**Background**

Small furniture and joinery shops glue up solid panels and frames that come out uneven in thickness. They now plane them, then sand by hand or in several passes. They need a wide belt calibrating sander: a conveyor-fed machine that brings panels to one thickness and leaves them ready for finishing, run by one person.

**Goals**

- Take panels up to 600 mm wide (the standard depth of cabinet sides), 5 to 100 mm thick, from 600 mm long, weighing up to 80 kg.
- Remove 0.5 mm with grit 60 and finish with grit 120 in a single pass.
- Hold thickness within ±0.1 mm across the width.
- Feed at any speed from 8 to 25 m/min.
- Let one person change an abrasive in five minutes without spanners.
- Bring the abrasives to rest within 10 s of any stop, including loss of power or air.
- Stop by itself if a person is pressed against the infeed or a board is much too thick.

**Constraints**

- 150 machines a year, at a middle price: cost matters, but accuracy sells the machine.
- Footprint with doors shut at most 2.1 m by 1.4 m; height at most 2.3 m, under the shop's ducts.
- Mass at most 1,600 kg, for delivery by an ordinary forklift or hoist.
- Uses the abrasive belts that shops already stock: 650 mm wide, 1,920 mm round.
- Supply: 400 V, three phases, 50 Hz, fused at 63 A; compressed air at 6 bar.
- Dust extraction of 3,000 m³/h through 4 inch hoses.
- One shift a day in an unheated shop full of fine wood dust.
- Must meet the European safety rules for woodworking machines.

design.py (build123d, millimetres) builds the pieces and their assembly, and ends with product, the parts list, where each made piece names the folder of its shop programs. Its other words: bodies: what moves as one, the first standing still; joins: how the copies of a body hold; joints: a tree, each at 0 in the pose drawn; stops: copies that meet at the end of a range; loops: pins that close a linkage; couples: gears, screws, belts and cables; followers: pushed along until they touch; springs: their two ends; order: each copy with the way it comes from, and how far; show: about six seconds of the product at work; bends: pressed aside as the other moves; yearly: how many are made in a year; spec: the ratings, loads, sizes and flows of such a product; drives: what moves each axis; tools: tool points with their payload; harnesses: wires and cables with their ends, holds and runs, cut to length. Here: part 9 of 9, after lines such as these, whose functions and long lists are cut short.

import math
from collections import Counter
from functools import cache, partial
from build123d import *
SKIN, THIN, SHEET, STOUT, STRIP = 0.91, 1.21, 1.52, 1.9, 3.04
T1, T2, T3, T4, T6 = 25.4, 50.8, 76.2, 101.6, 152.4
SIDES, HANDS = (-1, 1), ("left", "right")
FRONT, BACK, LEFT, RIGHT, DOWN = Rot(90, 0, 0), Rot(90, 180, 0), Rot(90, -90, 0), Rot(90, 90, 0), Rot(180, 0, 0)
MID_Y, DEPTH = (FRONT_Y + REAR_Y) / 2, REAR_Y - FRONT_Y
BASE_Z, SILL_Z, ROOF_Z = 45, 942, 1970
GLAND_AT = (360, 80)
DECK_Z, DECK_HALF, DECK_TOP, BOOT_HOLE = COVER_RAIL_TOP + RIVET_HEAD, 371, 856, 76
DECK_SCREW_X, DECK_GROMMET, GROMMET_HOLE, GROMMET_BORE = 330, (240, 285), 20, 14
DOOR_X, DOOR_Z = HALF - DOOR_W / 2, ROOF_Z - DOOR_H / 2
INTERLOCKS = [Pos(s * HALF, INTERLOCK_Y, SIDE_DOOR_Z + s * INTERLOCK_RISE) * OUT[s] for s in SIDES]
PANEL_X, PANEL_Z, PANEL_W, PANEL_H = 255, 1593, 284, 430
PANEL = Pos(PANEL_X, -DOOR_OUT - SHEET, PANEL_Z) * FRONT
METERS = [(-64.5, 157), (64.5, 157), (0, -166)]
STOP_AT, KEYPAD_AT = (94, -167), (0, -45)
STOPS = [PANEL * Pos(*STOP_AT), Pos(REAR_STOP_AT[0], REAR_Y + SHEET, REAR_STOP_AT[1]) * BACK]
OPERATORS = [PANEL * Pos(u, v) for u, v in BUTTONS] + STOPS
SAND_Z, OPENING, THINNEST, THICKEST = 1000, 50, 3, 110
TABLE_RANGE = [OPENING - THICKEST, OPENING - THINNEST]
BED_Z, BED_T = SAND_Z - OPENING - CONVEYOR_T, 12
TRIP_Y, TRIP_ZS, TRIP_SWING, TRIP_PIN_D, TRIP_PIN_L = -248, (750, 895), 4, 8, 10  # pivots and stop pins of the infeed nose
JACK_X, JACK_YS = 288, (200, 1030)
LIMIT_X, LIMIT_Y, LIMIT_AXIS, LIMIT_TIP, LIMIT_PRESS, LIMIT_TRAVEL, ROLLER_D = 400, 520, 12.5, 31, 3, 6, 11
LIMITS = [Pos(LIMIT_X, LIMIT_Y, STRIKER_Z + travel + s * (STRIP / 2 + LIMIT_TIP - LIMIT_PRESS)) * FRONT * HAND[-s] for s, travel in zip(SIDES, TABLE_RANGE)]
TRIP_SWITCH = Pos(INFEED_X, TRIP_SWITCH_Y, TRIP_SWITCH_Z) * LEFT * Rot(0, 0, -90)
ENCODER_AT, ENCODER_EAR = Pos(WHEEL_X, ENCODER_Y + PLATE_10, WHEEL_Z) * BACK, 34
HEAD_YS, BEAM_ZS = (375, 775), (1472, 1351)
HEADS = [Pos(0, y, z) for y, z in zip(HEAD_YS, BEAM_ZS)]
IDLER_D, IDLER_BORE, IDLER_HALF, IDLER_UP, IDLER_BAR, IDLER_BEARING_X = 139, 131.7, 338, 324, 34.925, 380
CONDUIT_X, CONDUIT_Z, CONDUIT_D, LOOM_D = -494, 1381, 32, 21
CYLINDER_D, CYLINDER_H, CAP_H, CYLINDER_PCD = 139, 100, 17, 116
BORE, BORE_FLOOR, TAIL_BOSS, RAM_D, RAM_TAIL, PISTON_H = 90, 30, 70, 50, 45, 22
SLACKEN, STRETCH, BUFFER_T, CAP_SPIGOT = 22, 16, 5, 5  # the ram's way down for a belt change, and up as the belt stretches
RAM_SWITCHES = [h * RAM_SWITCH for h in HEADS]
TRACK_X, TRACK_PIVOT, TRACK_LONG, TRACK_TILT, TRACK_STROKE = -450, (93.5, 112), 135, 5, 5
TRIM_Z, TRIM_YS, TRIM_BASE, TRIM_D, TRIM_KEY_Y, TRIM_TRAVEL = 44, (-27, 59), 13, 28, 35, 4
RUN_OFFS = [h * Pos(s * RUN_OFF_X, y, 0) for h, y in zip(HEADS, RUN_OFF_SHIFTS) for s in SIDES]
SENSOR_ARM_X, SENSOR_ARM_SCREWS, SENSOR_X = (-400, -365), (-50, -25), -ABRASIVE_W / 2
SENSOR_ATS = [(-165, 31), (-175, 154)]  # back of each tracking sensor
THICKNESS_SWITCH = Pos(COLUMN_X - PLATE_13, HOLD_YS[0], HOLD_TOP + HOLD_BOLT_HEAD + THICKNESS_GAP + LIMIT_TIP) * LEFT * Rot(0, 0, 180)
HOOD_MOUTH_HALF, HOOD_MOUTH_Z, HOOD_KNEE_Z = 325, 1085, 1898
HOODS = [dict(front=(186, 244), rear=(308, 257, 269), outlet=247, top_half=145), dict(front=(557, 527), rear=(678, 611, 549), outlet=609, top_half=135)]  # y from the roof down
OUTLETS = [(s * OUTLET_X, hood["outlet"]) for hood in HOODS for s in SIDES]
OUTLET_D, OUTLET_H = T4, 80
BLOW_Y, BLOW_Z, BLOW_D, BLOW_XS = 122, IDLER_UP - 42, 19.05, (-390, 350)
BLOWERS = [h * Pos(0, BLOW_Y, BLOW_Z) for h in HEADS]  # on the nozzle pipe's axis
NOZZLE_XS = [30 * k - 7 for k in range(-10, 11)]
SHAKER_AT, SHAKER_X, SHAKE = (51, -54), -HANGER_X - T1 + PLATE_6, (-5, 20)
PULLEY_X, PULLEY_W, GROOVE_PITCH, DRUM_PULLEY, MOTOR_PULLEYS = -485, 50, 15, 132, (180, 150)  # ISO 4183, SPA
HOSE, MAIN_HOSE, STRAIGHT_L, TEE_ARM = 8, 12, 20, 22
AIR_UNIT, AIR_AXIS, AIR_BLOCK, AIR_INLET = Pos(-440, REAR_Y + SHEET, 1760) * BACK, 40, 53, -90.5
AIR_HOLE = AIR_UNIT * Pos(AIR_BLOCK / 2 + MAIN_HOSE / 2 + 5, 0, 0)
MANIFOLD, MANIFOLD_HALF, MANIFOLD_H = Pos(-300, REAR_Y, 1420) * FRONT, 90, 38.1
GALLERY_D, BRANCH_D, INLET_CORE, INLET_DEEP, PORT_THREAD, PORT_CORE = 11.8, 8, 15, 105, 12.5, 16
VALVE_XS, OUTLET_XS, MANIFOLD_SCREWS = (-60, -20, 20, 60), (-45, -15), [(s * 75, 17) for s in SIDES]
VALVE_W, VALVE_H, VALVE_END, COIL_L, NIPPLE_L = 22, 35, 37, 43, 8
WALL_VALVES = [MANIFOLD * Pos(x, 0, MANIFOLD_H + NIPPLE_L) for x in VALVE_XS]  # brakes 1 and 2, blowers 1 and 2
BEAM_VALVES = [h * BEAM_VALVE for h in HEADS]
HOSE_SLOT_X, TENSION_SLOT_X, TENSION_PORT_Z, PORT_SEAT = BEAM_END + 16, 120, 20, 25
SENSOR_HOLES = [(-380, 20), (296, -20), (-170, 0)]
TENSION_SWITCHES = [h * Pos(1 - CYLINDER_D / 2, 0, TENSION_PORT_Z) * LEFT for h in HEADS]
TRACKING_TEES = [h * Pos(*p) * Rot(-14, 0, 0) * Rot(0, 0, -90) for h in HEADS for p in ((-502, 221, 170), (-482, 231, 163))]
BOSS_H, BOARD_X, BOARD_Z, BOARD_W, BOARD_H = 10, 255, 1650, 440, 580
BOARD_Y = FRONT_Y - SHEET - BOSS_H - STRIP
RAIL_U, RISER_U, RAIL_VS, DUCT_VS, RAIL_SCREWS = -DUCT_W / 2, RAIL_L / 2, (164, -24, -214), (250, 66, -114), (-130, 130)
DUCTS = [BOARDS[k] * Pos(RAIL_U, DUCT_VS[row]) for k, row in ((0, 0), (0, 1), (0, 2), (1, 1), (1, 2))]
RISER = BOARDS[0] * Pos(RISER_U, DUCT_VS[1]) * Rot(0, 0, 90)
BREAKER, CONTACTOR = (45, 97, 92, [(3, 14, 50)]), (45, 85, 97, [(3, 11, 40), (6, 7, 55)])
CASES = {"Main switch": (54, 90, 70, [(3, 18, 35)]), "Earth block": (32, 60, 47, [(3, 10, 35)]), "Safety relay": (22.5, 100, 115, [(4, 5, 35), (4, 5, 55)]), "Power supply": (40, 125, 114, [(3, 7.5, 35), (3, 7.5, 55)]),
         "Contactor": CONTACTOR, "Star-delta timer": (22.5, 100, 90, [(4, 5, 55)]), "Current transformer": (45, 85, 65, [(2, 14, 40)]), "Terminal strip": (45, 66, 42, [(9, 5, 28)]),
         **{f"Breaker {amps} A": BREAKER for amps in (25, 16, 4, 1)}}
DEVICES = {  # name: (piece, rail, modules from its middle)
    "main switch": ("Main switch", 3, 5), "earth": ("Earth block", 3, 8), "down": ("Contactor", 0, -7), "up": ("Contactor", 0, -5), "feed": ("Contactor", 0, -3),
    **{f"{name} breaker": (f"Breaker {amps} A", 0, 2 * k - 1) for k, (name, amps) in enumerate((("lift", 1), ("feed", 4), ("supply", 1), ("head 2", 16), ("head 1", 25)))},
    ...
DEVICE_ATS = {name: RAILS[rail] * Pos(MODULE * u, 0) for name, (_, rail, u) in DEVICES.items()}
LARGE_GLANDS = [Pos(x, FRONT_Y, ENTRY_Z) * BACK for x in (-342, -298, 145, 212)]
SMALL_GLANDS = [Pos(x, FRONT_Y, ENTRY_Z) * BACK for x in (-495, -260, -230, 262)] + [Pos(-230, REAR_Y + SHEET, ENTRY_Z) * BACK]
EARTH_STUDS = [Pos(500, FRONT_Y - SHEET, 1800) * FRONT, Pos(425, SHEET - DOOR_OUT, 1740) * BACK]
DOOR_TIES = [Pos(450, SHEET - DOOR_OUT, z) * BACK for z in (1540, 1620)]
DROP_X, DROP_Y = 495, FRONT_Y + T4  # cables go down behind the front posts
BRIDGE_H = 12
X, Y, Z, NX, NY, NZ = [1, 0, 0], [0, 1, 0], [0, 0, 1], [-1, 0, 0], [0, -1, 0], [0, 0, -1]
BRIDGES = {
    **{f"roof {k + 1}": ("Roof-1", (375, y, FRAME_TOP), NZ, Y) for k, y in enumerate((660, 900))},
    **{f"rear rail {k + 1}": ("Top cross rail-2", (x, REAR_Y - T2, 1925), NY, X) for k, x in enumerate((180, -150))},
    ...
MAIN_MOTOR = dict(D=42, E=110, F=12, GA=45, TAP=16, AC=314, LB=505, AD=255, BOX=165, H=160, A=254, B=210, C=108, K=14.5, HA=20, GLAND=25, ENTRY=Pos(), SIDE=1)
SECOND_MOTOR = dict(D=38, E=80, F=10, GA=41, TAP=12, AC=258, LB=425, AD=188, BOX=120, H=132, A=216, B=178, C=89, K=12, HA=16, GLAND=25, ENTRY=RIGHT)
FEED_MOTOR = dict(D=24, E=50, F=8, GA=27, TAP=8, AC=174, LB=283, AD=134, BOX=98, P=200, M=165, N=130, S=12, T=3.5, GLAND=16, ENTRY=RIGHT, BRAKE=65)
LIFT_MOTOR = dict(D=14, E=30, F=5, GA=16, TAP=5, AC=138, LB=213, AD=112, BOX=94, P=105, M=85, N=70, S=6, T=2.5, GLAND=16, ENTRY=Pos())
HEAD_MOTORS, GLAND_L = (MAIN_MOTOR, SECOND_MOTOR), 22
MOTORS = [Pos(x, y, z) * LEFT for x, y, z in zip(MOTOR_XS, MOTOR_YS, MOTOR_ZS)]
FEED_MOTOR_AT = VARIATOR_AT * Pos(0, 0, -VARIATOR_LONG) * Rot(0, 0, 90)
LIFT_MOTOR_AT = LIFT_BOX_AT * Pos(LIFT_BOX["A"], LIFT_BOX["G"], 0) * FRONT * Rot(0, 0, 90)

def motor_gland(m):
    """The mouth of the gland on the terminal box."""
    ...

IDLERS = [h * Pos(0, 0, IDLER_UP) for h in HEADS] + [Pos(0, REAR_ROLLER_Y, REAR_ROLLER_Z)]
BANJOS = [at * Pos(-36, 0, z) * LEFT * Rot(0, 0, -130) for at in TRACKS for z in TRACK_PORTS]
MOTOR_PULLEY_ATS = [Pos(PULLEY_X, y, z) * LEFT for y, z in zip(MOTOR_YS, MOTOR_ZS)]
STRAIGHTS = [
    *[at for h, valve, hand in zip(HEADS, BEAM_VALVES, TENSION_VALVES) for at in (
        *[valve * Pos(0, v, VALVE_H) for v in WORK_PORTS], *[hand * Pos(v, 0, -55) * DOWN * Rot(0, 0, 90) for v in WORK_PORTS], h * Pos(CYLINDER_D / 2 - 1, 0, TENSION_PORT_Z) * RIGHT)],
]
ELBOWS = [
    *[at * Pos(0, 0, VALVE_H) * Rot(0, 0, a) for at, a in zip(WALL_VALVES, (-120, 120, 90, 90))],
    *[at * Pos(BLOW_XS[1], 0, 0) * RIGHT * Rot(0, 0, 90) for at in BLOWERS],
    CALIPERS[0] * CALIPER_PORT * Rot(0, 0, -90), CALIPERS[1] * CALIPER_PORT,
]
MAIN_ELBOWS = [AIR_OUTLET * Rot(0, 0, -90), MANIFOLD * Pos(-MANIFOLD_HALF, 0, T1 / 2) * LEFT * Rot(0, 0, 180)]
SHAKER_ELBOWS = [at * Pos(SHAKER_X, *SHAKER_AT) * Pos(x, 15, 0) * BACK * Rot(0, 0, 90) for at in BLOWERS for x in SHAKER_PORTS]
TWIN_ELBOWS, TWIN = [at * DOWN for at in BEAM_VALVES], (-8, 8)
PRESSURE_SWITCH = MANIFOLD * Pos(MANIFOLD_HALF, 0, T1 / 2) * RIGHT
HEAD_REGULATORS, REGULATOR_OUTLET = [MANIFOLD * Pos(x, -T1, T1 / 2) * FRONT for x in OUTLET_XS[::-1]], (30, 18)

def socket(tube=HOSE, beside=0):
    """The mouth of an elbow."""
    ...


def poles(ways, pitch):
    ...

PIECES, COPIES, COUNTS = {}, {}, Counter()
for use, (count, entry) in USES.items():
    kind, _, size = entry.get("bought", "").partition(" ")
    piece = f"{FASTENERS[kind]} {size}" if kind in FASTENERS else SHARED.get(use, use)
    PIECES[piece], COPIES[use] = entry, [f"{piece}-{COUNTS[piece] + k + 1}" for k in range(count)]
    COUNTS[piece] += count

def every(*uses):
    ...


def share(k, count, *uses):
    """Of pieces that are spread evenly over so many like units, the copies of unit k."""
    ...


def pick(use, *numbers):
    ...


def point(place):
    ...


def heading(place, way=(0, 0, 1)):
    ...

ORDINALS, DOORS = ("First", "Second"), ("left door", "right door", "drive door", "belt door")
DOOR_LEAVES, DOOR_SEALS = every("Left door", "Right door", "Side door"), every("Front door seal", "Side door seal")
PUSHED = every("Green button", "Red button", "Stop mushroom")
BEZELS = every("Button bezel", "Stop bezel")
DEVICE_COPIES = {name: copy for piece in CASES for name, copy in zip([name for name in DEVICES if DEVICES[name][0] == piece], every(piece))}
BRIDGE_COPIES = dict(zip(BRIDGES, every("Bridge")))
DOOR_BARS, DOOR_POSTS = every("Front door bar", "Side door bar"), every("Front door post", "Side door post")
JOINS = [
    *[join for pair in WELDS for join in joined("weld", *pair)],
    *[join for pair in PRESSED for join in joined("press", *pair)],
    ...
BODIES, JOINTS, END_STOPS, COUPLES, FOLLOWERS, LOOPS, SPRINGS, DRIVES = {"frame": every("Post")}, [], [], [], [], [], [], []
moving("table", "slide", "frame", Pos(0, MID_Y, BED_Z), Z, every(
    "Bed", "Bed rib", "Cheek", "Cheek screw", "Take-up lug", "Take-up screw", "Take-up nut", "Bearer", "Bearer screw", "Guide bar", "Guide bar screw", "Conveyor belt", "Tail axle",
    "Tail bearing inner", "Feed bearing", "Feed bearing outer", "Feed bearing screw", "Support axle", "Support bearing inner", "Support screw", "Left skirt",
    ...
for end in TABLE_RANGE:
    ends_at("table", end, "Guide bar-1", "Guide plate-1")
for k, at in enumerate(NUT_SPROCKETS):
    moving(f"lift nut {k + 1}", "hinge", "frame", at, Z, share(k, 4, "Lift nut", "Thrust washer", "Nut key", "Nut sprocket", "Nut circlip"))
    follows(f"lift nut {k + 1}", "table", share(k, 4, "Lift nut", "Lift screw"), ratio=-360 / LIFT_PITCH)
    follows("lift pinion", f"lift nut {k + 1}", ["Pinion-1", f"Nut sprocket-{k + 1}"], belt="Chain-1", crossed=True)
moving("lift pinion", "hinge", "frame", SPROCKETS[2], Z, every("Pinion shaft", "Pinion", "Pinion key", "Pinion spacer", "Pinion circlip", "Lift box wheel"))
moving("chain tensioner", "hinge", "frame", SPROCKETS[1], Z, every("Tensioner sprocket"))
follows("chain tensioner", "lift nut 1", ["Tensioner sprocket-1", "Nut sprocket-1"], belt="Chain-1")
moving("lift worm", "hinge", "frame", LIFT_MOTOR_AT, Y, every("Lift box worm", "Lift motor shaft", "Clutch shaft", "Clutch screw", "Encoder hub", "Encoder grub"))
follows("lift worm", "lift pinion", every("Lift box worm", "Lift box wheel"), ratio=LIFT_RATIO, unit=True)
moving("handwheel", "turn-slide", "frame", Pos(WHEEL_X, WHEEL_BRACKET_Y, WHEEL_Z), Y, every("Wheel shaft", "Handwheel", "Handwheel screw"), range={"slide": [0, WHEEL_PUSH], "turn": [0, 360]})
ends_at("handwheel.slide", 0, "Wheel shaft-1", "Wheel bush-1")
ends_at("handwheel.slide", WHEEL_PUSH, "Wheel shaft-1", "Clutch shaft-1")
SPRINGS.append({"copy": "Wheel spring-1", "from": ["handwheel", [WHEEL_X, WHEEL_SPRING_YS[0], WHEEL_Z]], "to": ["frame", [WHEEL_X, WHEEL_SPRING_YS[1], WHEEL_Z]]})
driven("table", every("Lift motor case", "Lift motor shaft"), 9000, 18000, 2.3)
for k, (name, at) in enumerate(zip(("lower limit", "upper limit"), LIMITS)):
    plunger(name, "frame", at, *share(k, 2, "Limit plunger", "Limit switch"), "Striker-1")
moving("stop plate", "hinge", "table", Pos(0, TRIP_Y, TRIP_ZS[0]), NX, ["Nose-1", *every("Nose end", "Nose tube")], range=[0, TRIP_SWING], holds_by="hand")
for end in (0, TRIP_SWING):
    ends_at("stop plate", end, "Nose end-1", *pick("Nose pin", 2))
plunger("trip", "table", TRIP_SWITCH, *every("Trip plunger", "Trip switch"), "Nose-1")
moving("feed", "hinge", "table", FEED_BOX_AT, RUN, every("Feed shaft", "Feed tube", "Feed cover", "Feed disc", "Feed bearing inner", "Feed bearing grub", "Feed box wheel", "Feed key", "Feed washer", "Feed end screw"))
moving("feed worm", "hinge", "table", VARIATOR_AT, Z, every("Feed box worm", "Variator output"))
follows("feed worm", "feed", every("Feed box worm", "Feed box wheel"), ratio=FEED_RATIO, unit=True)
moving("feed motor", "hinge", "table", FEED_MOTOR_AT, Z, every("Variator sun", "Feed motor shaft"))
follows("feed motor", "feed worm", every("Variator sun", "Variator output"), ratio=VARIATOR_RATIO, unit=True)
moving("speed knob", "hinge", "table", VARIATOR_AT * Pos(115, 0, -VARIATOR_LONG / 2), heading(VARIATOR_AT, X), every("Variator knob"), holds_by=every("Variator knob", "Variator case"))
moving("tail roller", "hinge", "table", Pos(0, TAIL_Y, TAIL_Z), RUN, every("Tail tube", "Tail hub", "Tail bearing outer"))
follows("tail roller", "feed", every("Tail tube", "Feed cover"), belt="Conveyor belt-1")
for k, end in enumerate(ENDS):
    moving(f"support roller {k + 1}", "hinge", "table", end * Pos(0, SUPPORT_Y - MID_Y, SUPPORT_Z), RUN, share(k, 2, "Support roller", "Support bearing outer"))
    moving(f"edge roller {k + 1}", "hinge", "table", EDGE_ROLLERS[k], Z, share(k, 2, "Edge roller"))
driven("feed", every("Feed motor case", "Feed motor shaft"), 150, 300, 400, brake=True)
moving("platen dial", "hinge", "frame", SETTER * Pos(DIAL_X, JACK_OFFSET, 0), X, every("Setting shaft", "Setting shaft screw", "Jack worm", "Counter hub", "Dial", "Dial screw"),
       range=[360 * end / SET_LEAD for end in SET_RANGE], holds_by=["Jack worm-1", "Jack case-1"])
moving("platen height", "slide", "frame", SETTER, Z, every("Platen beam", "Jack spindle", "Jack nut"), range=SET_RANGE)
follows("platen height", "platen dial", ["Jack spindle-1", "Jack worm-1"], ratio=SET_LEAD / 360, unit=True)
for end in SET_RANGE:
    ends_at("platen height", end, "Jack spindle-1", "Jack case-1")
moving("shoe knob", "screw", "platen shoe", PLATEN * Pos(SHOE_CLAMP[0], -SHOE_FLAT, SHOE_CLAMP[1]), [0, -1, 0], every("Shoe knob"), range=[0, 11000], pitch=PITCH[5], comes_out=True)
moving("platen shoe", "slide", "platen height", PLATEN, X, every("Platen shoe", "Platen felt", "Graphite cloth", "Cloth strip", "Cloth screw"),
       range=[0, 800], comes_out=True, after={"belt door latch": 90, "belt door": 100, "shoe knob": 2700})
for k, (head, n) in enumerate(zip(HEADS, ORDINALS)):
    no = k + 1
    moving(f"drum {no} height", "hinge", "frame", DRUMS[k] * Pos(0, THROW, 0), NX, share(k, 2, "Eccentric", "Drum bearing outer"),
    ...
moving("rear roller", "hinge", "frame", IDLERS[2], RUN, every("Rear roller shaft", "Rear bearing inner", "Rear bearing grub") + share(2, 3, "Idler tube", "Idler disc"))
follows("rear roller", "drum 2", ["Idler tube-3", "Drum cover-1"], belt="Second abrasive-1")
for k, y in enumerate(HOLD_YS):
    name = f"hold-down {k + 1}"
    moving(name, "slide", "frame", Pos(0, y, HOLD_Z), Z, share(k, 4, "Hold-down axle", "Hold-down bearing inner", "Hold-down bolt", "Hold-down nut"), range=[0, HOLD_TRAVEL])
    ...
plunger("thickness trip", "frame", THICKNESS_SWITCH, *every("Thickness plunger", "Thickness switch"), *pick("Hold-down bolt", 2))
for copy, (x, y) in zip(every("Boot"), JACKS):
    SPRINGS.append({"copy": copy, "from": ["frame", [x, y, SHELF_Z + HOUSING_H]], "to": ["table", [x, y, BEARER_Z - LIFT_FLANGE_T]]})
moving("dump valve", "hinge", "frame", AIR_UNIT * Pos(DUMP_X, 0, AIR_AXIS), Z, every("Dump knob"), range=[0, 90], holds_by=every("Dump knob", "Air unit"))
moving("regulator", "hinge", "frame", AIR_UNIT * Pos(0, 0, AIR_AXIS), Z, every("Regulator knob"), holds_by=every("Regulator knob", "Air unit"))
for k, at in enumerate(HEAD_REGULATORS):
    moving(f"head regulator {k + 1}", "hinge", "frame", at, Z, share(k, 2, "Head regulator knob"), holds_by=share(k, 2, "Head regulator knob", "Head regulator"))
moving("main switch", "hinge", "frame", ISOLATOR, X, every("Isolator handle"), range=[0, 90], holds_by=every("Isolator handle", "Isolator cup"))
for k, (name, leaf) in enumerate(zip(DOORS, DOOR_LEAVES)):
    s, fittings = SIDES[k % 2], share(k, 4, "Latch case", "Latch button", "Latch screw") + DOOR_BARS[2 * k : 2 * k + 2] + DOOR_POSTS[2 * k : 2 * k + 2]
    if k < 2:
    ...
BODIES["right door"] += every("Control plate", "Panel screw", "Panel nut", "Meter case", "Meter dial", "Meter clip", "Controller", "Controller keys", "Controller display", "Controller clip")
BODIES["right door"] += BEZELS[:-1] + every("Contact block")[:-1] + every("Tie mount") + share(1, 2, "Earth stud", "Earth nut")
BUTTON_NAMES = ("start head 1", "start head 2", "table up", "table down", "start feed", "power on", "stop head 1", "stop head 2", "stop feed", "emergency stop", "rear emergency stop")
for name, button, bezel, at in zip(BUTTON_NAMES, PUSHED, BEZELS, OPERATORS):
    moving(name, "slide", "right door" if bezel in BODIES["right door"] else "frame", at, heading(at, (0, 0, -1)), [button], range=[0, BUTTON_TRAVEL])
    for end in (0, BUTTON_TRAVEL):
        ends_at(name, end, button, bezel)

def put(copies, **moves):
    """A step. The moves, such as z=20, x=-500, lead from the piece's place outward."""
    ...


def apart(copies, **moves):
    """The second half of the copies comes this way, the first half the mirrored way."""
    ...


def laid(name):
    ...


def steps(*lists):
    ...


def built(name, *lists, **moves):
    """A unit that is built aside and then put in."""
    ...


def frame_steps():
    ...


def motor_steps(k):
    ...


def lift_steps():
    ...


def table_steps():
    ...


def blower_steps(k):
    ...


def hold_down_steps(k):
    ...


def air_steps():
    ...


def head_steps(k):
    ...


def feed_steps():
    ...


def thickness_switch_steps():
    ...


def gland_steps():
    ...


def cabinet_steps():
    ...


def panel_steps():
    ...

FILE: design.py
def door_steps(k):
    """Hinges are welded on before paint and seal. A door goes on with its latch shut: the cam is hooked behind its keeper first."""
    latch, s = partial(share, k, 4), SIDES[k % 2]
    axis, out = ("y", -1) if k < 2 else ("x", s)
    frame = steps(*[put(tubes[2 * k : 2 * k + 2], **{axis: -50 * out}) for tubes in (DOOR_BARS, DOOR_POSTS)])
    trim = steps(put([DOOR_SEALS[k]], **{axis: -50 * out}), put(latch("Latch case", "Latch button", "Latch handle"), **{axis: 40 * out}),
                 *[put(latch(name), **{axis: -30 * out}) for name in ("Latch screw", "Latch cam", "Cam screw")])
    if k > 1:
        magnet = [put(share(k - 2, 2, name), x=s * way) for name, way in (("Door magnet", -30), ("Door magnet screw", 30), ("Door magnet nut", -30))]
        return built(f"{DOORS[k]} unit", put([DOOR_LEAVES[k]]), frame, put(share(k - 2, 2, "Bullet socket"), y=30), trim, *magnet, z=40, x=s * 60)
    welded = [put(share(2 * k + n, 4, "Hinge arm", "Hinge leaf"), y=40) for n in range(2)] + [put(["Earth stud-2"], y=20)] * k
    group, hang = built(f"{DOORS[k]} unit", put([DOOR_LEAVES[k]]), frame, *welded, trim, panel_steps() if k else [], x=s * 16, y=-100)
    return [group, {**hang, "turn": {"at": [s * 25, 27, DOOR_Z], "axis": Z, "angle": -s * 3.5}}, *put(share(k, 2, "Hinge screw"), x=s * 30)]


ORDER = steps(
    frame_steps(), gland_steps(), motor_steps(0), motor_steps(1), lift_steps(), table_steps(), blower_steps(0), blower_steps(1), *[hold_down_steps(k) for k in range(4)],
    put("Lock anchor", x=130), put("Anchor screw", z=50, x=200), head_steps(0), head_steps(1), laid("First V-belt"), laid("Second V-belt"),
    put("Junction box", x=-120), put("Junction screw", y=-70), put(every("Front conduit", "Rear conduit"), x=-120), air_steps(), feed_steps(), thickness_switch_steps(),
    put([BEZELS[-1], PUSHED[-1]], y=30), put(every("Contact block")[-1:], y=-60, x=200), put("Supply gland", z=30), put("Gland nut", z=-40, y=-150),
    apart("Door switch", x=30), apart("Door switch screw", x=30), cabinet_steps(), put(pick("Duct lid", 1, 2, 3, 4, 5), y=-80), put(pick("Duct lid", 6), y=-80),
    put("Pulley guard", z=2, x=-120), put("Pulley guard screw", z=25, x=-40), put("Stay screw", x=-130),
    put("Beam cover", x=-70), put("Beam cover screw", x=-70), put("Front cover", y=-100), put("Rear cover", y=50), put("Cover washer", y=-30), apart("Cover screw", y=30),
    put("Wheel spring", y=-80), put("Handwheel", y=-60), put("Handwheel screw", z=50, y=-150), apart("Side cover", x=30), apart("Side cover screw", x=30), put("Infeed guard", y=-150), put("Guard washer", y=-30), put("Guard screw", y=-40),
    *[door_steps(k) for k in range(4)], put("Eye bolt", z=50))


# ---------------------------------------------------------------- Hoses
# Shop air at 6 bar: dump valve, filter-regulator, manifold (its switch is set to 5 bar). From there one hose through a regulator (4.8 bar, less for fine grit;
# the cylinder's switch is set to 3) to each head's tracking and tension valves, one through a valve to each belt blower,
# and one through a valve to each brake, which it holds off. Without current or without air, their springs apply them.
HARNESSES = []


def terminal(copy, place, by, **more):
    return {"on": copy, "by": by, "at": point(place), "out": heading(place), **more}


def port(use, number, place):
    return terminal(*pick(use, number), place, "fitting")


def straight_port(number):
    return port("Straight fitting", number, STRAIGHTS[number - 1] * Pos(0, 0, STRAIGHT_L))


def elbow_port(number):
    return port("Elbow", number, ELBOWS[number - 1] * socket())


def twin_ports(number):
    return [port("Twin elbow", number, TWIN_ELBOWS[number - 1] * socket(HOSE, v)) for v in TWIN]


def tee_port(number, way):
    return port("Tee", number, TRACKING_TEES[number - 1] * way * Pos(0, 0, TEE_ARM))


def ties(across, *names):
    """A bundle, so thick, is tied to these bridges."""
    return {name: {"tie": BRIDGE_COPIES[name], "at": point(Pos(Vector(at) + Vector(out) * (BRIDGE_H + across / 2))), "along": along} for name, (_, at, out, along) in BRIDGES.items() if name in names}


def led(place, *points):
    return [point(place * Pos(p)) for p in points]


def breakout(place, at, along):
    return {"at": point(place * Pos(at)), "along": along}


def hose(first, last, colour="black", d=HOSE):
    return {"kind": f"{colour} PU hose", "colour": colour, "d": d, "from": first, "to": last}


def cut_length(first, points, last, dressed):
    """From one end or hold to the next: a smooth curve along the points, or straights with rounded corners where wires are dressed by hand."""
    near, far = [Vector(p["at"]) + Vector(p.get("out", X)) * {"ferrule": 5, "ring M6": 11}.get(p.get("by"), 0) for p in (first, last)]
    line = [near, *[Vector(p) for p in points], far]
    if dressed:
        return math.ceil(sum((q - p).length for p, q in zip(line, line[1:])) - 3 * len(points))
    ways = [Vector(p["out"]) if "out" in p else Vector(p["along"]) * math.copysign(1, Vector(p["along"]).dot(way)) for p, way in ((first, line[1] - near), (last, line[-2] - far))]
    return round(1.006 * Edge.make_spline(line, [ways[0], -ways[1]]).length)


def harness(name, after, ends, holds, runs, **lines):
    """A stretch for which no length is given is cut to fit its way."""
    stations, cut = {**ends, **holds}, []
    for run in [run if isinstance(run, dict) else {"via": run} for run in runs]:
        stops, via = [k for k, item in enumerate(run["via"]) if isinstance(item, str)], run["via"][:1]
        for a, b in zip(stops, stops[1:]):
            first, *between, last = run["via"][a : b + 1]
            if all(isinstance(item, list) for item in between):
                between.insert(0, cut_length(stations[first], between, stations[last], run.get("dressed")))
            via += [*between, last]
        cut.append({**run, "via": via})
    HARNESSES.append({"name": name, "after": after, "ends": ends, "holds": holds, "runs": cut, **lines})


def hose_pair(name, head, ends, near, far, lengths, *points):
    """A red and a black hose in one spiral wrap, which part at near and far."""
    red, black, wrapped, red_on, black_on = lengths
    harness(name, "Tee-1", dict(zip(("red", "black", "red end", "black end"), ends)), {"near": breakout(head, *near), "far": breakout(head, *far)},
            [["red", red, "near"], ["black", black, "near"], {"via": ["near", wrapped, *led(head, *points), "far"], "cover": "spiral"}, ["far", red_on, "red end"], ["far", black_on, "black end"]],
            cables=[hose("red", "red end", "red"), hose("black", "black end")])


harness("Main hose", "Tee-1", {name: port("Main elbow", k + 1, MAIN_ELBOWS[k] * socket(MAIN_HOSE)) for k, name in enumerate(("unit", "manifold"))}, {},
        [["unit", 365, *led(AIR_HOLE, (0, 0, -5), (-8, -50, -55), (-45, -160, -35)), "manifold"]], cables=[hose("unit", "manifold", d=MAIN_HOSE)])
TO_BEAM = [[-400, 980, 1335], [-475, 910, 1275], [-488, 850, 1260]]
THROUGH_BEAM = [[-484, 775, 1255], [-488, 700, 1264], [-488, 674, 1320], [-488, 645, 1377], [-488, 550, 1376], [-488, 450, 1378]]
for k, head in enumerate(HEADS):
    no, twin = k + 1, twin_ports(k + 1)
    way_in = led(Pos(0, 0, 10 * k - 5), *TO_BEAM) + ([] if k else THROUGH_BEAM)
    harness(f"Head {no} supply hose", "Tee-1", {"regulator": port("Head regulator", no, HEAD_REGULATORS[k] * Pos(0, *REGULATOR_OUTLET) * BACK), "valve": twin[0]}, {},
            [["regulator", (1005, 500)[k], *way_in, *led(head, (-478, 40, -78), (-425, 0, -48)), "valve"]], cables=[hose("regulator", "valve")])
    harness(f"Tension valve {no} hose", "Tee-1", {"supply": twin[1], "valve": straight_port(5 * k + 3)}, {},
            [["supply", 760, *led(head, (-350, -40, -62), (-200, -52, -80), (0, -52, -85), (200, -25, -80)), "valve"]], cables=[hose("supply", "valve")])
    harness(f"Tension cylinder {no} hose", "Tee-1", {"valve": straight_port(5 * k + 4), "cylinder": straight_port(5 * k + 5)}, {},
            [["valve", 280, *led(head, (170, 5, -70), (TENSION_SLOT_X, 0, -3)), "cylinder"]], cables=[hose("valve", "cylinder", "red")])
    low, branch, high = [[tee_port(2 * k + n, way) for n in (1, 2)] for way in (DOWN, RIGHT, Pos())]
    hose_pair(f"Tracking valve {no} hoses", head, [straight_port(5 * k + 1), straight_port(5 * k + 2), *low],
              ((HOSE_SLOT_X, 16, 18), [0, 0.6, 0.8]), ((-496, 184, 104), [0.1, 0.85, 0.5]), (195, 190, 196, 59, 61), (-505, 57, 51), (-505, 112, 75))
    hose_pair(f"Tracking cylinder {no} hoses", head, branch + [port("Banjo body", 2 * k + n + 1, BANJOS[2 * k + n] * socket()) for n in range(2)],
              ((-493, 168, 186), [0, -0.95, 0.3]), ((-495, 98, 152), [0, -0.7, -0.7]), (35, 48, 87, 29, 50))
    hose_pair(f"Shaker {no} hoses", head, high + [port("Shaker elbow", 2 * k + n + 1, SHAKER_ELBOWS[2 * k + n] * socket()) for n in range(2)],
              ((-478, 243, 240), [0.5, 0.1, 0.85]), ((-370, 215, 298), [0.95, -0.3, 0]), (60, 58, 140, 87, 165), (-435, 236, 283))
harness("Blower hoses", "Tee-1", {"valve 1": elbow_port(3), "valve 2": elbow_port(4), "blower 1": elbow_port(5), "blower 2": elbow_port(6)},
        {**ties(2 * HOSE, "rear rail 1", "rear rail 2", "roof 2"), **ties(HOSE, "roof 1")},
        [["valve 1", 570, [-285, 1035, 1800], "rear rail 2"], ["valve 2", 540, [-240, 1035, 1800], "rear rail 2"], ["rear rail 2", 332, "rear rail 1", 265, "roof 2", 242, "roof 1", 270, "blower 1"],
         ["roof 2", 360, [370, 830, 1890], [362, 875, 1770], "blower 2"]], cables=[hose(f"valve {no}", f"blower {no}") for no in (1, 2)])
harness("Brake hoses", "Tee-1", {"valve 1": elbow_port(1), "valve 2": elbow_port(2), "caliper 1": elbow_port(7), "caliper 2": elbow_port(8)},
        {**ties(2 * HOSE, "rear upright 1", "rear upright 2", "rear upright 3"), **ties(HOSE, "low rail 1", "low rail 2", "low rail 3")},
        [["valve 1", 355, "rear upright 1"], ["valve 2", *led(MANIFOLD, (-84, 44, 90), (-115, 16, 90)), "rear upright 1"], ["rear upright 1", "rear upright 2", "rear upright 3"],
         ["rear upright 3", "caliper 2"], ["rear upright 3", [-550, 1015, 220], "low rail 1", "low rail 2", "low rail 3", 235, "caliper 1"]],
        cables=[hose(f"valve {no}", f"caliper {no}", "red") for no in (1, 2)])


# ---------------------------------------------------------------- Wiring
# 400 V three-phase, 40 A: supply cable, main switch, busbar, and a breaker for each of these:
#   1 head 1, 11 kW, 21.5 A, and 2 head 2, 7.5 kW, 14.5 A: ammeter's transformer, star-delta contactors, strips X3 and X4, cables 7 x 2.5
#   3 feed, 1.5 kW, 3.4 A with its brake, by the third ammeter and one contactor, and 4 lift, 0.25 kW, 0.8 A, by two that lock each other out: strip X5, cables 4 x 1.5
#   5 the 24 V supply
# 24 V, 5 A, of which 2.6 A are used: controller and encoder (X8, X9), and the safety relay, whose output 24S feeds all else.
#   SAFE1 to SAFE15 is its loop: both emergency stops, air pressure, the stop plate, the thickness switch, both side doors (X9, X6, X8, X7, X1),
#   and on each head two run-off switches, the tension cylinder's pressure and its ram's switch, so that no drum runs in a slack or broken belt (X1, X2).
#   When it opens, all contactors drop and the brake valves (X6) vent the spring brakes; the feed's brake falls in with its contactor. The power-on button resets it.
#   RUN1 and RUN2 hold a head's contactors, and feed its edge sensor, tracking valve (X1, X2), brake valve and blower valve (X6).
STRIPS = {  # the nets on each row of terminals, from left to right
    "X1": "RUN1 0V TRACK1 SAFE6 SAFE7 SAFE8 SAFE9 SAFE10 SAFE11", "X2": "RUN2 0V TRACK2 - SAFE11 SAFE12 SAFE13 SAFE14 SAFE15",
    "X3": "1T1 1T2 1T3 1T6 1T4 1T5 PE", "X4": "2T1 2T2 2T3 2T6 2T4 2T5 PE", "X5": "3T1 3T2 3T3 PE 4T1 4T2 4T3",
    "X6": "- 0V RUN1 0V RUN2 SAFE2 SAFE3 SAFE4", "X7": "SAFE5 SAFE5A SAFE6 DOWN LOWER UP RAISE", "X8": "- - +24V 0V A B SAFE4 SAFE5",
    "X9": "+24V 0V A B DOWN UP SAFE1 SAFE2", "X10": "24S RESET HOLD1 RUN1 HOLD2 RUN2 HOLD3 RUN3", "X11": "CT1K CT1L CT2K CT2L 3L0 3L1 - PE",
}
POWER = {
    "main switch bottom": "L1 L2 L3", "busbar": "L1 L2 L3", "earth bottom": "PE", "supply breaker bottom": "5L1 5L2", "supply top": "5L1 5L2 PE",
    "feed breaker bottom": "3L0 3L2 3L3", "feed top": "3L1 3L2 3L3", "feed bottom": "3T1 3T2 3T3",
    "lift breaker bottom": "4L1 4L2 4L3", "up top": "4L1 4L2 4L3", "up bottom": "4T1 4T2 4T3", "down top": "4L1 4L2 4L3", "down bottom": "4T3 4T2 4T1",
    **{f"X{n} top": STRIPS[f"X{n}"] for n in (3, 4, 5, 11)},
}
CONTROL = {  # a contactor's front row: coil, make contact, break contact
    "supply front": "+24V 0V", "safety top": "+24V 0V 24S RESET", "safety front": "SAFE1 SAFE15",
    "feed front": "RUN3 0V HOLD3 RUN3", "up front": "UPCOIL 0V - - LOWER DOWNCOIL", "down front": "DOWNCOIL 0V - - RAISE UPCOIL",
    **{f"X{n} top": STRIPS[f"X{n}"] for n in (1, 2, 6, 7, 8, 9, 10)},
}
PANEL_NETS = {
    "controller": "+24V 0V A B 24S DOWN UP", "table up": "24S UP", "table down": "24S DOWN", "stop feed": "24S HOLD3", "start feed": "HOLD3 RUN3",
    "power on": "+24V RESET", "emergency stop": "SAFE1 SAFE2", "ammeter 3": "3L0 3L1", "door": "PE",
}
for n in (1, 2):
    phases, starts, tails = f"{n}L1 {n}L2 {n}L3", f"{n}T1 {n}T2 {n}T3", f"{n}T6 {n}T4 {n}T5"
    POWER.update({f"head {n} breaker bottom": f"{n}L0 {n}L2 {n}L3", f"transformer {n} top": f"{n}L0 {n}L1", f"transformer {n} bottom": f"CT{n}K CT{n}L",
                  f"line {n} top": phases, f"line {n} bottom": starts, f"delta {n} top": phases, f"delta {n} bottom": tails, f"star {n} bottom": tails})
    CONTROL.update({f"line {n} front": f"RUN{n} 0V HOLD{n} RUN{n}", f"timer {n} top": f"RUN{n} 0V Y{n} D{n}",
                    f"star {n} front": f"STAR{n} 0V - - D{n} DELTA{n}", f"delta {n} front": f"DELTA{n} 0V - - Y{n} STAR{n}"})
    PANEL_NETS.update({f"stop head {n}": f"24S HOLD{n}", f"start head {n}": f"HOLD{n} RUN{n}", f"ammeter {n}": f"CT{n}K CT{n}L"})
GAUGES = {  # by how a net's name starts: wire and amps
    ("L1", "L2", "L3", "IN"): ("10 mm2 black", 39.8), ("1L",): ("6 mm2 black", 21.5), ("1",): ("4 mm2 black", 12.4), ("2L",): ("4 mm2 black", 14.5),
    ("+24V", "24S", "0V"): ("0.75 mm2 blue flex", 2.6), ("2",): ("2.5 mm2 black", 8.4), ("3",): ("1.5 mm2 black flex", 3.4), ("4", "5"): ("1.5 mm2 black flex", 1),
    ("CT",): ("1.5 mm2 black flex", 4.3), ("PE",): ("4 mm2 green-yellow flex", 0), ("",): ("0.75 mm2 blue flex", 1),
}
CABINET_DONE = "Busbar-1"


def gauge(net):
    return next(wire for starts, wire in GAUGES.items() if net.startswith(starts))


def chained(rows):
    """Each net is looped from terminal to terminal, two wires to a terminal at most."""
    pins = {}
    for name, row in rows.items():
        nets = row.split()
        for k, net in enumerate(nets):
            pins.setdefault(net, []).append((nets[:k].count(net), f"{name}.{k + 1}"))
    chains = {net: [pin for _, pin in sorted(found, key=lambda pin: pin[0])] for net, found in pins.items() if net != "-"}
    return [[net, a, b, *gauge(net)] for net, chain in chains.items() for a, b in zip(chain, chain[1:])]


def row_end(copy, place, ways, pitch):
    return terminal(copy, place, "ferrule", row=heading(place, X), pins={str(k + 1): point(place * Pos(u, 0)) for k, u in enumerate(poles(ways, pitch))})


def device_end(name):
    if name == "busbar":
        return row_end("Busbar-1", DEVICE_ATS["head 1 breaker"] * Pos(0, BREAKER[1] / 2 + 12, 40) * Rot(-90, 0, 0), 3, 14)
    device, _, row = name.rpartition(" ")
    (_, height, _, tiers), s = CASES[DEVICES[device][0]], -1 if row == "bottom" else 1
    ways, pitch, high = tiers[row == "front"]
    return row_end(DEVICE_COPIES[device], DEVICE_ATS[device] * Pos(0, s * height / 2, high) * Rot(-90 * s, 0, 0), ways, pitch)


def earth_end(k, turn):
    return terminal(f"Earth stud-{k + 1}", EARTH_STUDS[k] * Pos(0, 0, 4) * Rot(0, 0, turn) * RIGHT, "ring M6", row=heading(EARTH_STUDS[k]))


def ducted(name, high, rows):
    """Wires that lie so high over the plates in the ducts, and leave them opposite their terminals. All ducts meet at the riser."""
    ends, y, riser = {row: device_end(row) for row in rows}, BOARD_Y - high, RISER.position.X
    top, middle, low = [[riser + 5, y, BOARD_Z + v] for v in DUCT_VS]
    holds = {fork: breakout(Pos(at), (-20, 0, 0), X) for fork, at in (("upper fork", middle), ("lower fork", low))}
    runs, in_turn = [{"via": ["upper fork", middle, low, "lower fork"], "in": "Riser duct-1", "dressed": True}], []
    for duct, place, way in zip(every("Duct"), DUCTS, (["upper fork", middle, top], ["upper fork"], ["lower fork"], ["upper fork"], ["lower fork"])):
        s, z = math.copysign(1, place.position.X), point(place)[2]
        taps, reached, inside = sorted((s * e["at"][0], row) for row, e in ends.items() if s * e["at"][0] > 0 and 0 < (z - e["at"][2]) * e["out"][2] < 80), 0, {}
        for k, (x, row) in enumerate(taps):
            if k + 1 < len(taps) and x > reached:
                holds[f"at {row}"] = {"at": [s * (x - 20), y, z], "along": X}
                runs.append({"via": [*way, f"at {row}"], "dressed": True, **inside})
                way, reached, inside = [f"at {row}"], x, {"in": duct}
            runs.append({"via": [*way, [s * x, y, z], row], "dressed": True})
            in_turn.append(row)
    harness(name, CABINET_DONE, ends, holds, runs, wires=chained({row: rows[row] for row in in_turn}))


def cable(kind, strip, unit_end, nets):
    """From under a strip to a unit."""
    row, nets = STRIPS[strip.split()[0]].split(), nets.split()
    ways = [min((k for k, there in enumerate(row) if there == net), key=lambda k: abs(k - row.index(nets[0]))) for net in nets]
    colours = ["black"] * (len(nets) - 1) + ["green-yellow"] if "PE" in nets else ["brown", "blue", "black", "white"]
    return {"kind": kind, "from": strip, "to": unit_end,
            "cores": [[net, str(way + 1), str(k + 1), colours[k], gauge(net)[1] if "PE" in nets else 0.15] for k, (net, way) in enumerate(zip(nets, ways))]}


def wired(copy, place):
    """The cable goes in here, and is connected to the unit's screw terminals once it has been threaded."""
    return terminal(copy, place, "screw", pitch=1, fitted_in_place=True)


def tied(*via):
    return {"via": list(via), "cover": "ties"}


def under(*strips):
    return {strip: device_end(f"{strip} bottom") for strip in strips}


def parted(strip, **pins):
    """Cables that leave one strip by different ways, each from under the terminal given."""
    row = device_end(f"{strip} bottom")
    return {f"{strip} {name}": {**row, "at": row["pins"][str(pin)]} for name, pin in pins.items()}


def gland(size, number):
    place = {"Large": LARGE_GLANDS, "Small": SMALL_GLANDS}[size][number - 1] * Pos(0, 0, 8)
    return {"by": f"{size} gland-{number}", "at": point(place), "along": Y}


SUPPLY_AT, UP, SUPPLY_NETS = Pos(*GLAND_AT, ROOF_Z), Rot(-90, 0, 0), ("PE", "IN1", "IN2", "IN3")
harness("Supply", CABINET_DONE, {"mains": {"by": "open", "at": point(SUPPLY_AT * Pos(0, 0, 42)), "out": NZ}, "strip": {"by": "strip", "at": point(SUPPLY_AT * Pos(0, 0, -30)), "along": Z},
                                 "switch": device_end("main switch top"), "earth": device_end("earth top"), "frame": earth_end(0, 90)},
        {"gland": {"by": "Supply gland-1", "at": point(SUPPLY_AT * Pos(0, 0, 10)), "along": Z}},
        [["mains", "gland", "strip", "switch"], ["strip", "earth"], ["earth", [465, 90, 1885], "frame"]],
        cables=[{"kind": "4x10 cable", "from": "mains", "to": "strip", "cores": [[net, str(k + 1), str(k + 1), colour, gauge(net)[1]] for k, (net, colour) in enumerate(zip(SUPPLY_NETS, ("green-yellow", "brown", "black", "grey")))]}],
        wires=[*[[f"IN{n}", f"strip.{n + 1}", f"switch.{n}", *gauge("IN")] for n in (1, 2, 3)], *[["PE", *pins, "10 mm2 green-yellow"] for pins in (("strip.1", "earth.2"), ("earth.3", "frame.1"))]])
ducted("Power wiring", 18, POWER)
ducted("Control wiring", 42, CONTROL)

# The door's loom hangs in a loop from the cabinet's floor, and comes down behind the panel
TAPS = {"heads": (104, "ammeter 1", "ammeter 2", "start head 1", "stop head 1", "start head 2", "stop head 2"),
        "table": (14, "controller", "table up", "table down", "start feed", "stop feed"), "power": (-130, "power on", "ammeter 3", "emergency stop")}
LOOM_OFF = -66
panel_ends = {**{name: row_end(copy, at * Pos(0, 0, -SHEET - 44) * DOWN, 2, 16) for name, copy, at in zip(BUTTON_NAMES[:-1], every("Contact block"), OPERATORS)},
              **{name: row_end(copy, PANEL * Pos(*at, -42) * DOWN, 2, 16) for name, copy, at in zip(("ammeter 1", "ammeter 2", "ammeter 3"), every("Meter case"), METERS)},
              "controller": row_end("Controller-1", PANEL * Pos(*KEYPAD_AT) * Pos(35, -25, -45) * DOWN, 7, 5)}
harness("Door loom", "@right door unit", {**under("X9", "X10", "X11"), **panel_ends, "door": earth_end(1, -90)},
        {"strips": breakout(DEVICE_ATS["X10"], (0, -130, 35), Z), **ties(17, "cabinet floor"), **{name: breakout(PANEL, (0, v, LOOM_OFF), Z) for name, (v, *_) in TAPS.items()},
         **{f"door {k + 1}": {"tie": f"Tie mount-{k + 1}", "at": point(at * Pos(0, 0, 14.5)), "along": Z} for k, at in enumerate(DOOR_TIES)}},
        [*[[f"X{n}", "strips"] for n in (9, 10, 11)], {"via": ["strips", "cabinet floor", 450, [505, 65, 1290], [470, 50, 1420], "door 1", "door 2"], "cover": "spiral"}, ["door 2", "door"],
         {"via": ["door 2", [410, 36, 1695], [290, 42, 1715], "heads", "table", "power"], "cover": "ties"},
         *[{"via": [tap, [panel_ends[name]["at"][0], PANEL.position.Y - LOOM_OFF, PANEL_Z + v - 15], name], "dressed": True} for tap, (v, *names) in TAPS.items() for name in names]],
        wires=chained({**{f"X{n}": STRIPS[f"X{n}"] for n in (9, 10, 11)}, **PANEL_NETS}))

MOTOR_CABLES = {  # name: (case, place, sizes, strip, nets, cable, gland)
    "motor 1": ("First motor case-1", MOTORS[0], MAIN_MOTOR, "X3", STRIPS["X3"], "7x2.5 cable", gland("Large", 1)),
    "motor 2": ("Second motor case-1", MOTORS[1], SECOND_MOTOR, "X4", STRIPS["X4"], "7x2.5 cable", gland("Large", 2)),
    "feed motor": ("Feed motor case-1", FEED_MOTOR_AT, FEED_MOTOR, "X5 feed", "3T1 3T2 3T3 PE", "4x1.5 flex cable", gland("Small", 2)),
    "lift motor": ("Lift motor case-1", LIFT_MOTOR_AT, LIFT_MOTOR, "X5 lift", "4T1 4T2 4T3 PE", "4x1.5 cable", gland("Small", 3)),
}
harness("Motor cables", CABINET_DONE, {**under("X3", "X4"), **parted("X5", feed=2, lift=6), **{name: wired(case, at * motor_gland(m)) for name, (case, at, m, *_) in MOTOR_CABLES.items()}},
        {**{f"{name} gland": entry[-1] for name, entry in MOTOR_CABLES.items()}, "rear gland": gland("Small", 5), **ties(25, "left front rail", "left post 1"), **ties(20, "left post 2", "left sill 1"),
         **ties(12, "left post 3"), **ties(8, "left sill 2", "left sill 3", "left rear post", "feed", "shelf 1", "shelf 2")},
        [*[[entry[3], [entry[-1]["at"][0], 75, 1290], f"{name} gland", "left front rail"] for name, entry in MOTOR_CABLES.items()],
         tied("left front rail", [-DROP_X, 225, 1190], "left post 1", "left post 2"), ["left post 2", "left post 3", "motor 1"],
         ["left post 1", [-465, 295, 805], "left sill 1", [-420, 560, 680], [-390, 625, 490], "motor 2"],
         ["left post 2", [-440, 280, 590], [-JACK_X, 290, 580], "shelf 1", "shelf 2", [50, 345, 585], "lift motor"],
         ["left sill 1", "left sill 2", "left sill 3", "left rear post", [-480, 1010, 1170], "feed", "rear gland", 330, [-240, 1250, 1225], "feed motor"]],
        cables=[cable(kind, strip, name, nets) for name, (*_, strip, nets, kind, _) in MOTOR_CABLES.items()])

PAIR, DOOR_CABLE = "2x0.5 cable", "2x1.5 cable"
DOOR_SWITCH_ENDS = [wired(copy, at * Pos(0, -44, 6) * FRONT) for copy, at in zip(every("Door switch"), INTERLOCKS)]
head_ends, head_holds = {**under("X1", "X2"), "drive door": DOOR_SWITCH_ENDS[0]}, {"conduit": breakout(Pos(), (CONDUIT_X, 110, CONDUIT_Z), Y), "gland": gland("Small", 1)}
head_runs = [["X1", [-465, 72, 1355], "conduit"], tied("X2", [-440, 62, 1340], "conduit"), ["X1", "gland", [-540, 198, 1200], "drive door"],
             {"via": ["conduit", [CONDUIT_X, 295, CONDUIT_Z], "beam 1", *led(Pos(-12, 0, 0), *THROUGH_BEAM[:0:-1]), "beam 2"], "cover": "tape"}]
head_cables = [cable(DOOR_CABLE, "X1", "drive door", "SAFE6 SAFE7")]

for k, head in enumerate(HEADS):
    n, (near, far, middle), (y, z) = k + 1, [(*p, -3) for p in SENSOR_HOLES], SENSOR_ATS[k]
    head_ends.update({f"sensor {n}": wired(f"Edge sensor-{n}", head * Pos(SENSOR_X - 11, y + 12, z - 12) * LEFT),
                      f"valve {n}": wired(f"Tracking valve-{n}", BEAM_VALVES[k] * Pos(22, VALVE_END + 22, -14) * RIGHT),
                      f"tension {n}": wired(f"Pressure switch-{n + 1}", TENSION_SWITCHES[k] * Pos(0, 0, 64)),
                      f"ram {n}": wired(*pick("Ram switch", n), RAM_SWITCHES[k] * Pos(0, -68, LIMIT_AXIS) * FRONT),
                      **{f"{side} {n}": wired(f"Run-off switch-{2 * k + j + 1}", RUN_OFFS[2 * k + j] * Pos(-14, 15, 18) * LEFT) for j, side in enumerate(HANDS)}})
    head_holds.update({f"beam {n}": breakout(head, (-478, -20, -100), Y), f"head {n}": breakout(head, (-430, 40, -85), X), f"far {n}": breakout(head, (*far[:2], -22), Z)})
    head_holds[f"arm {n}"] = {"tie": f"{ORDINALS[k]} sensor arm-1", **breakout(head, (-380, -100, z - 25.5), Y)}
    to_arm = [[(-393, -15, 22)], [(-380, -10, 45), (-378, -42, 108), (-380, -72, 134)]][k]
    head_runs += [[f"beam {n}", f"head {n}", f"valve {n}"], [f"head {n}", *led(head, near), f"left {n}"], [f"head {n}", *led(head, near, *to_arm), f"arm {n}", f"sensor {n}"],
                  [f"head {n}", *led(head, (-250, 50, -115), (0, 50, -125), (200, 40, -110)), f"far {n}"], [f"far {n}", f"right {n}"], [f"far {n}", *led(head, (*far[:2], 8), (275, -23, 28), (245, -26, 15)), f"ram {n}"],
                  [f"head {n}", *led(head, (-300, 28, -75), (-205, 8, -52), middle), f"tension {n}"]]
    head_cables += [cable("3x0.34 cable", f"X{n}", f"sensor {n}", f"RUN{n} 0V TRACK{n}"), cable(PAIR, f"X{n}", f"valve {n}", f"TRACK{n} 0V"),
                    *[cable(PAIR, f"X{n}", f"{side} {n}", f"SAFE{7 + 4 * k + j} SAFE{8 + 4 * k + j}") for j, side in enumerate((*HANDS, "tension", "ram"))]]
harness("Head cables", CABINET_DONE, head_ends, head_holds, head_runs, cables=head_cables)

COILS = {f"{use} valve {no}": f"RUN{no} 0V" for use in ("brake", "blower") for no in (1, 2)}
harness("Frame cables", CABINET_DONE, {
    **under("X6", "X7"), **parted("X8", encoder=4, trip=8), "belt door": DOOR_SWITCH_ENDS[1], "encoder": wired("Encoder case-1", ENCODER_AT * Pos(-29, 0, 26) * LEFT),
    **{name: wired(copy, at * Pos(0, -68, LIMIT_AXIS) * FRONT) for name, copy, at in zip(("lower limit", "upper limit"), every("Limit switch"), LIMITS)},
    **{name: wired(copy, at * Pos(0, VALVE_END + 48, -14) * UP) for name, copy, at in zip(COILS, every("Brake valve", "Blower valve"), WALL_VALVES)},
    "trip": wired(*every("Trip switch"), TRIP_SWITCH * Pos(0, -68, LIMIT_AXIS) * FRONT), "thickness": wired(*every("Thickness switch"), THICKNESS_SWITCH * Pos(0, -68, LIMIT_AXIS) * FRONT),
    "pressure": wired("Pressure switch-1", PRESSURE_SWITCH * Pos(0, 0, 64)), "rear stop": row_end(every("Contact block")[-1], STOPS[1] * Pos(0, 0, -SHEET - 44) * DOWN, 2, 16)},
    {"rear gland": gland("Large", 3), "base gland": gland("Large", 4), "trip gland": gland("Small", 4),
     "stop": breakout(Pos(), (DROP_X, 1000, 1100), Z), "valves": breakout(MANIFOLD, (105, 70, 32), Z),
     **ties(20, "right front rail", "right post 1"), **ties(17, "right sill 1"), **ties(15, "right sill 2", "right sill 3", "right rear post", "mid rail 1", "mid rail 2", "mid rail 3"),
     **ties(12, "right post 2", "shelf 3"), **ties(7, "front upright", "deck", "skirt 1", "skirt 2"), **ties(5, "limit bar")},
    [tied("X6", "rear gland", [200, 200, 1262], "right front rail"), ["X7", "base gland"], ["X8 encoder", "base gland"], tied("base gland", [270, 200, 1250], "right front rail"),
     ["right front rail", "front upright", [545, 222, 1480], "belt door"], ["right front rail", [385, 200, 1280], "thickness"],
     tied("right front rail", [DROP_X, 225, 1190], "right post 1", [465, 295, 815], "right sill 1", "right sill 2", "right sill 3", "right rear post", "stop", "mid rail 1", "mid rail 2", "mid rail 3"),
     ["right post 1", "right post 2", [440, 262, 585], "shelf 3", [JACK_X, 262, 580], [240, 235, 585], "encoder"],
     ["X8 trip", [258, 75, 1290], "trip gland", [305, 186, 1238], "right front rail"],
     ["shelf 3", [JACK_X, 275, 592], [*DECK_GROMMET, DECK_Z], [236, 245, 692], [236, 195, 680], "deck", [252, 85, 660], [295, 25, 640], [342, -20, 680], "skirt 2", "skirt 1", "trip"],
     ["right sill 1", [418, 495, 842], "upper limit"], ["right sill 1", [440, 530, 790], "limit bar", [LIMIT_X, 535, 495], "lower limit"],
     ["stop", "rear stop"], ["mid rail 3", [-120, 1045, 1330], [-105, 1078, 1400], "pressure"],
     ["mid rail 3", [-185, 1045, 1390], "valves"], *[["valves", *led(MANIFOLD, (x / 2 + 52, 142 - x / 4, 32)), name] for name, x in zip(COILS, VALVE_XS)]],
    cables=[*[cable(PAIR, "X6", name, nets) for name, nets in {**COILS, "rear stop": "SAFE2 SAFE3", "pressure": "SAFE3 SAFE4"}.items()],
            cable(PAIR, "X7", "thickness", "SAFE5 SAFE5A"), cable(DOOR_CABLE, "X7", "belt door", "SAFE5A SAFE6"), cable(PAIR, "X7", "lower limit", "DOWN LOWER"), cable(PAIR, "X7", "upper limit", "UP RAISE"),
            cable("4x0.25 screened cable", "X8 encoder", "encoder", "+24V 0V A B"), {**cable("2x1.5 flex cable", "X8 trip", "trip", "SAFE4 SAFE5"), "colour": "red"}])


# ---------------------------------------------------------------- At work
def sanding(beat):
    """One beat of the tracking: drums and conveyor run on, the idlers skew and the blowers cross."""
    side = SIDES[beat % 2]
    move = {"feed": 130 * beat, "drum 1": 400 * beat, "drum 2": 330 * beat}
    for no in (1, 2):
        move.update({f"tension {no}": 0, f"trim {no}": 0, f"tracking {no}": side * TRACK_STROKE / 2, f"blower {no}": SHAKE[beat % 2]})
    return {"move": move, "seconds": 0.6, "steady": True}


SHOW = [
    {"move": {"table": TABLE_RANGE[0]}, "seconds": 1},
    {"move": {"table": 20}, "seconds": 1.2},
    {"move": {"drive door latch": 90, "belt door latch": 90}, "seconds": 0.3},
    {"move": {"drive door": 110, "belt door": 110}, "seconds": 0.9},
    *[sanding(beat) for beat in range(1, 6)],
    {"move": {"stop plate": TRIP_SWING}, "seconds": 0.3},
]

MATES = [["First motor plate-1", "IEC 160M base"], ["Second motor plate-1", "IEC 132M base"],
         *[[f"{n} pulley-1", f"keyed hub {m['D']}", point(at * Pos(0, 0, PULLEY_W)), NX] for n, m, at in zip(ORDINALS, HEAD_MOTORS, MOTOR_PULLEY_ATS)],
         ["Drum shaft-1", "keyed shaft 35"], ["Torque arm-1", "worm box 075 drive"], ["Pinion shaft-1", "keyed shaft 18"], ["Cheek-1", "UCF 206 frame"], ["Tail hub-1", "housing seat 6206"],
         ["Support axle-1", "shaft seat 6004"], ["Control plate-1", "22 hole"], ["Control plate-1", "cutout 48"],
         ["Air unit-1", "G3/8 port", point(AIR_UNIT * Pos(AIR_INLET, 0, AIR_AXIS)), heading(AIR_UNIT, NX)],
         ["Tension cylinder-1", "G1/4 port", point(HEADS[0] * Pos(CYLINDER_D / 2 - 1, 0, TENSION_PORT_Z)), X]]
AIR_BAR = 6
WORK = [{"drive": "table", "by": "motor", "out": "table", "travel": THICKEST - THINNEST, "newtons": 4500, "rated": 9000},
        {"drive": "tension 1", "by": "fluid", "out": "tension 1", "travel": SLACKEN + STRETCH, "newtons": 2000, "rated": 2860},
        {"drive": "trim knob 1", "by": "finger", "out": "trim 1", "travel": 2 * TRIM_TRAVEL, "newtons": 150}]
LOADS = [{"in": "Tension cylinder-1", "bar": AIR_BAR}, {"in": "Manifold-1", "bar": AIR_BAR}, {"joint": "drum 1", "newton_metres": 51}, {"joint": "feed", "newton_metres": 150},
         {"on": "Bed-1", "newtons": 2500, "way": NZ, "at": [0, HEAD_YS[0], BED_Z]},  # the work and the drum's pressure on it
         {"on": "Idler tube-1", "newtons": 2000, "way": NZ, "at": point(IDLERS[0] * Pos(0, 0, IDLER_D / 2))}]  # both runs of the abrasive
FLOWS = [{"of": "air", "bar": AIR_BAR, "in": point(MANIFOLD * Pos(PORT_CORE - MANIFOLD_HALF, 0, T1 / 2)), "out": point(MANIFOLD * Pos(VALVE_XS[-1], 0, MANIFOLD_H - PORT_CORE)), "bore": 6},
         {"of": "air", "bar": AIR_BAR, "in": point(HEADS[0] * Pos(CYLINDER_D / 2 - PORT_CORE, 0, TENSION_PORT_Z)), "out": point(HEADS[0] * Pos(-BORE / 3, 0, BORE_FLOOR + 10)), "bore": 4},
         {"of": "air", "bar": AIR_BAR, "in": point(BLOWERS[0] * Pos(BLOW_XS[1] - PORT_CORE, 0, 0)), "out": point(BLOWERS[0] * Pos(NOZZLE_XS[0], 0, 0)), "bore": 8},
         {"of": "air", "bar": 0.02, "in": [OUTLETS[0][0], (HOODS[0]["front"][-1] + HOODS[0]["rear"][-1]) / 2, HOOD_MOUTH_Z + 10], "out": [*OUTLETS[0], ROOF_Z + OUTLET_H / 2], "bore": 20}]

product = {
    "name": "Two-head wide belt calibrating sander, 630 mm",
    "yearly": 150,
    "pieces": PIECES,
    "bodies": BODIES,
    "joins": JOINS,
    "joints": JOINTS,
    "stops": END_STOPS,
    "loops": LOOPS,
    "couples": COUPLES,
    "followers": FOLLOWERS,
    "springs": SPRINGS,
    "bends": [["Second abrasive-1", "Graphite cloth-1"], ["Second abrasive-1", "Platen felt-1"]],
    "drives": DRIVES,
    "tools": [{"on": "Bed-1", "at": [0, MID_Y, SAND_Z - OPENING], "payload_kg": 100}],
    "order": ORDER,
    "harnesses": HARNESSES,
    "show": SHOW,
    "spec": {
        "size": [1200, 1860, 2050],
        "grams": 1200000,
        "volts": 400,
        "watts": 20250,
        "mates": MATES,
        "work": WORK,
        "loads": LOADS,
        "flows": FLOWS,
    },
}
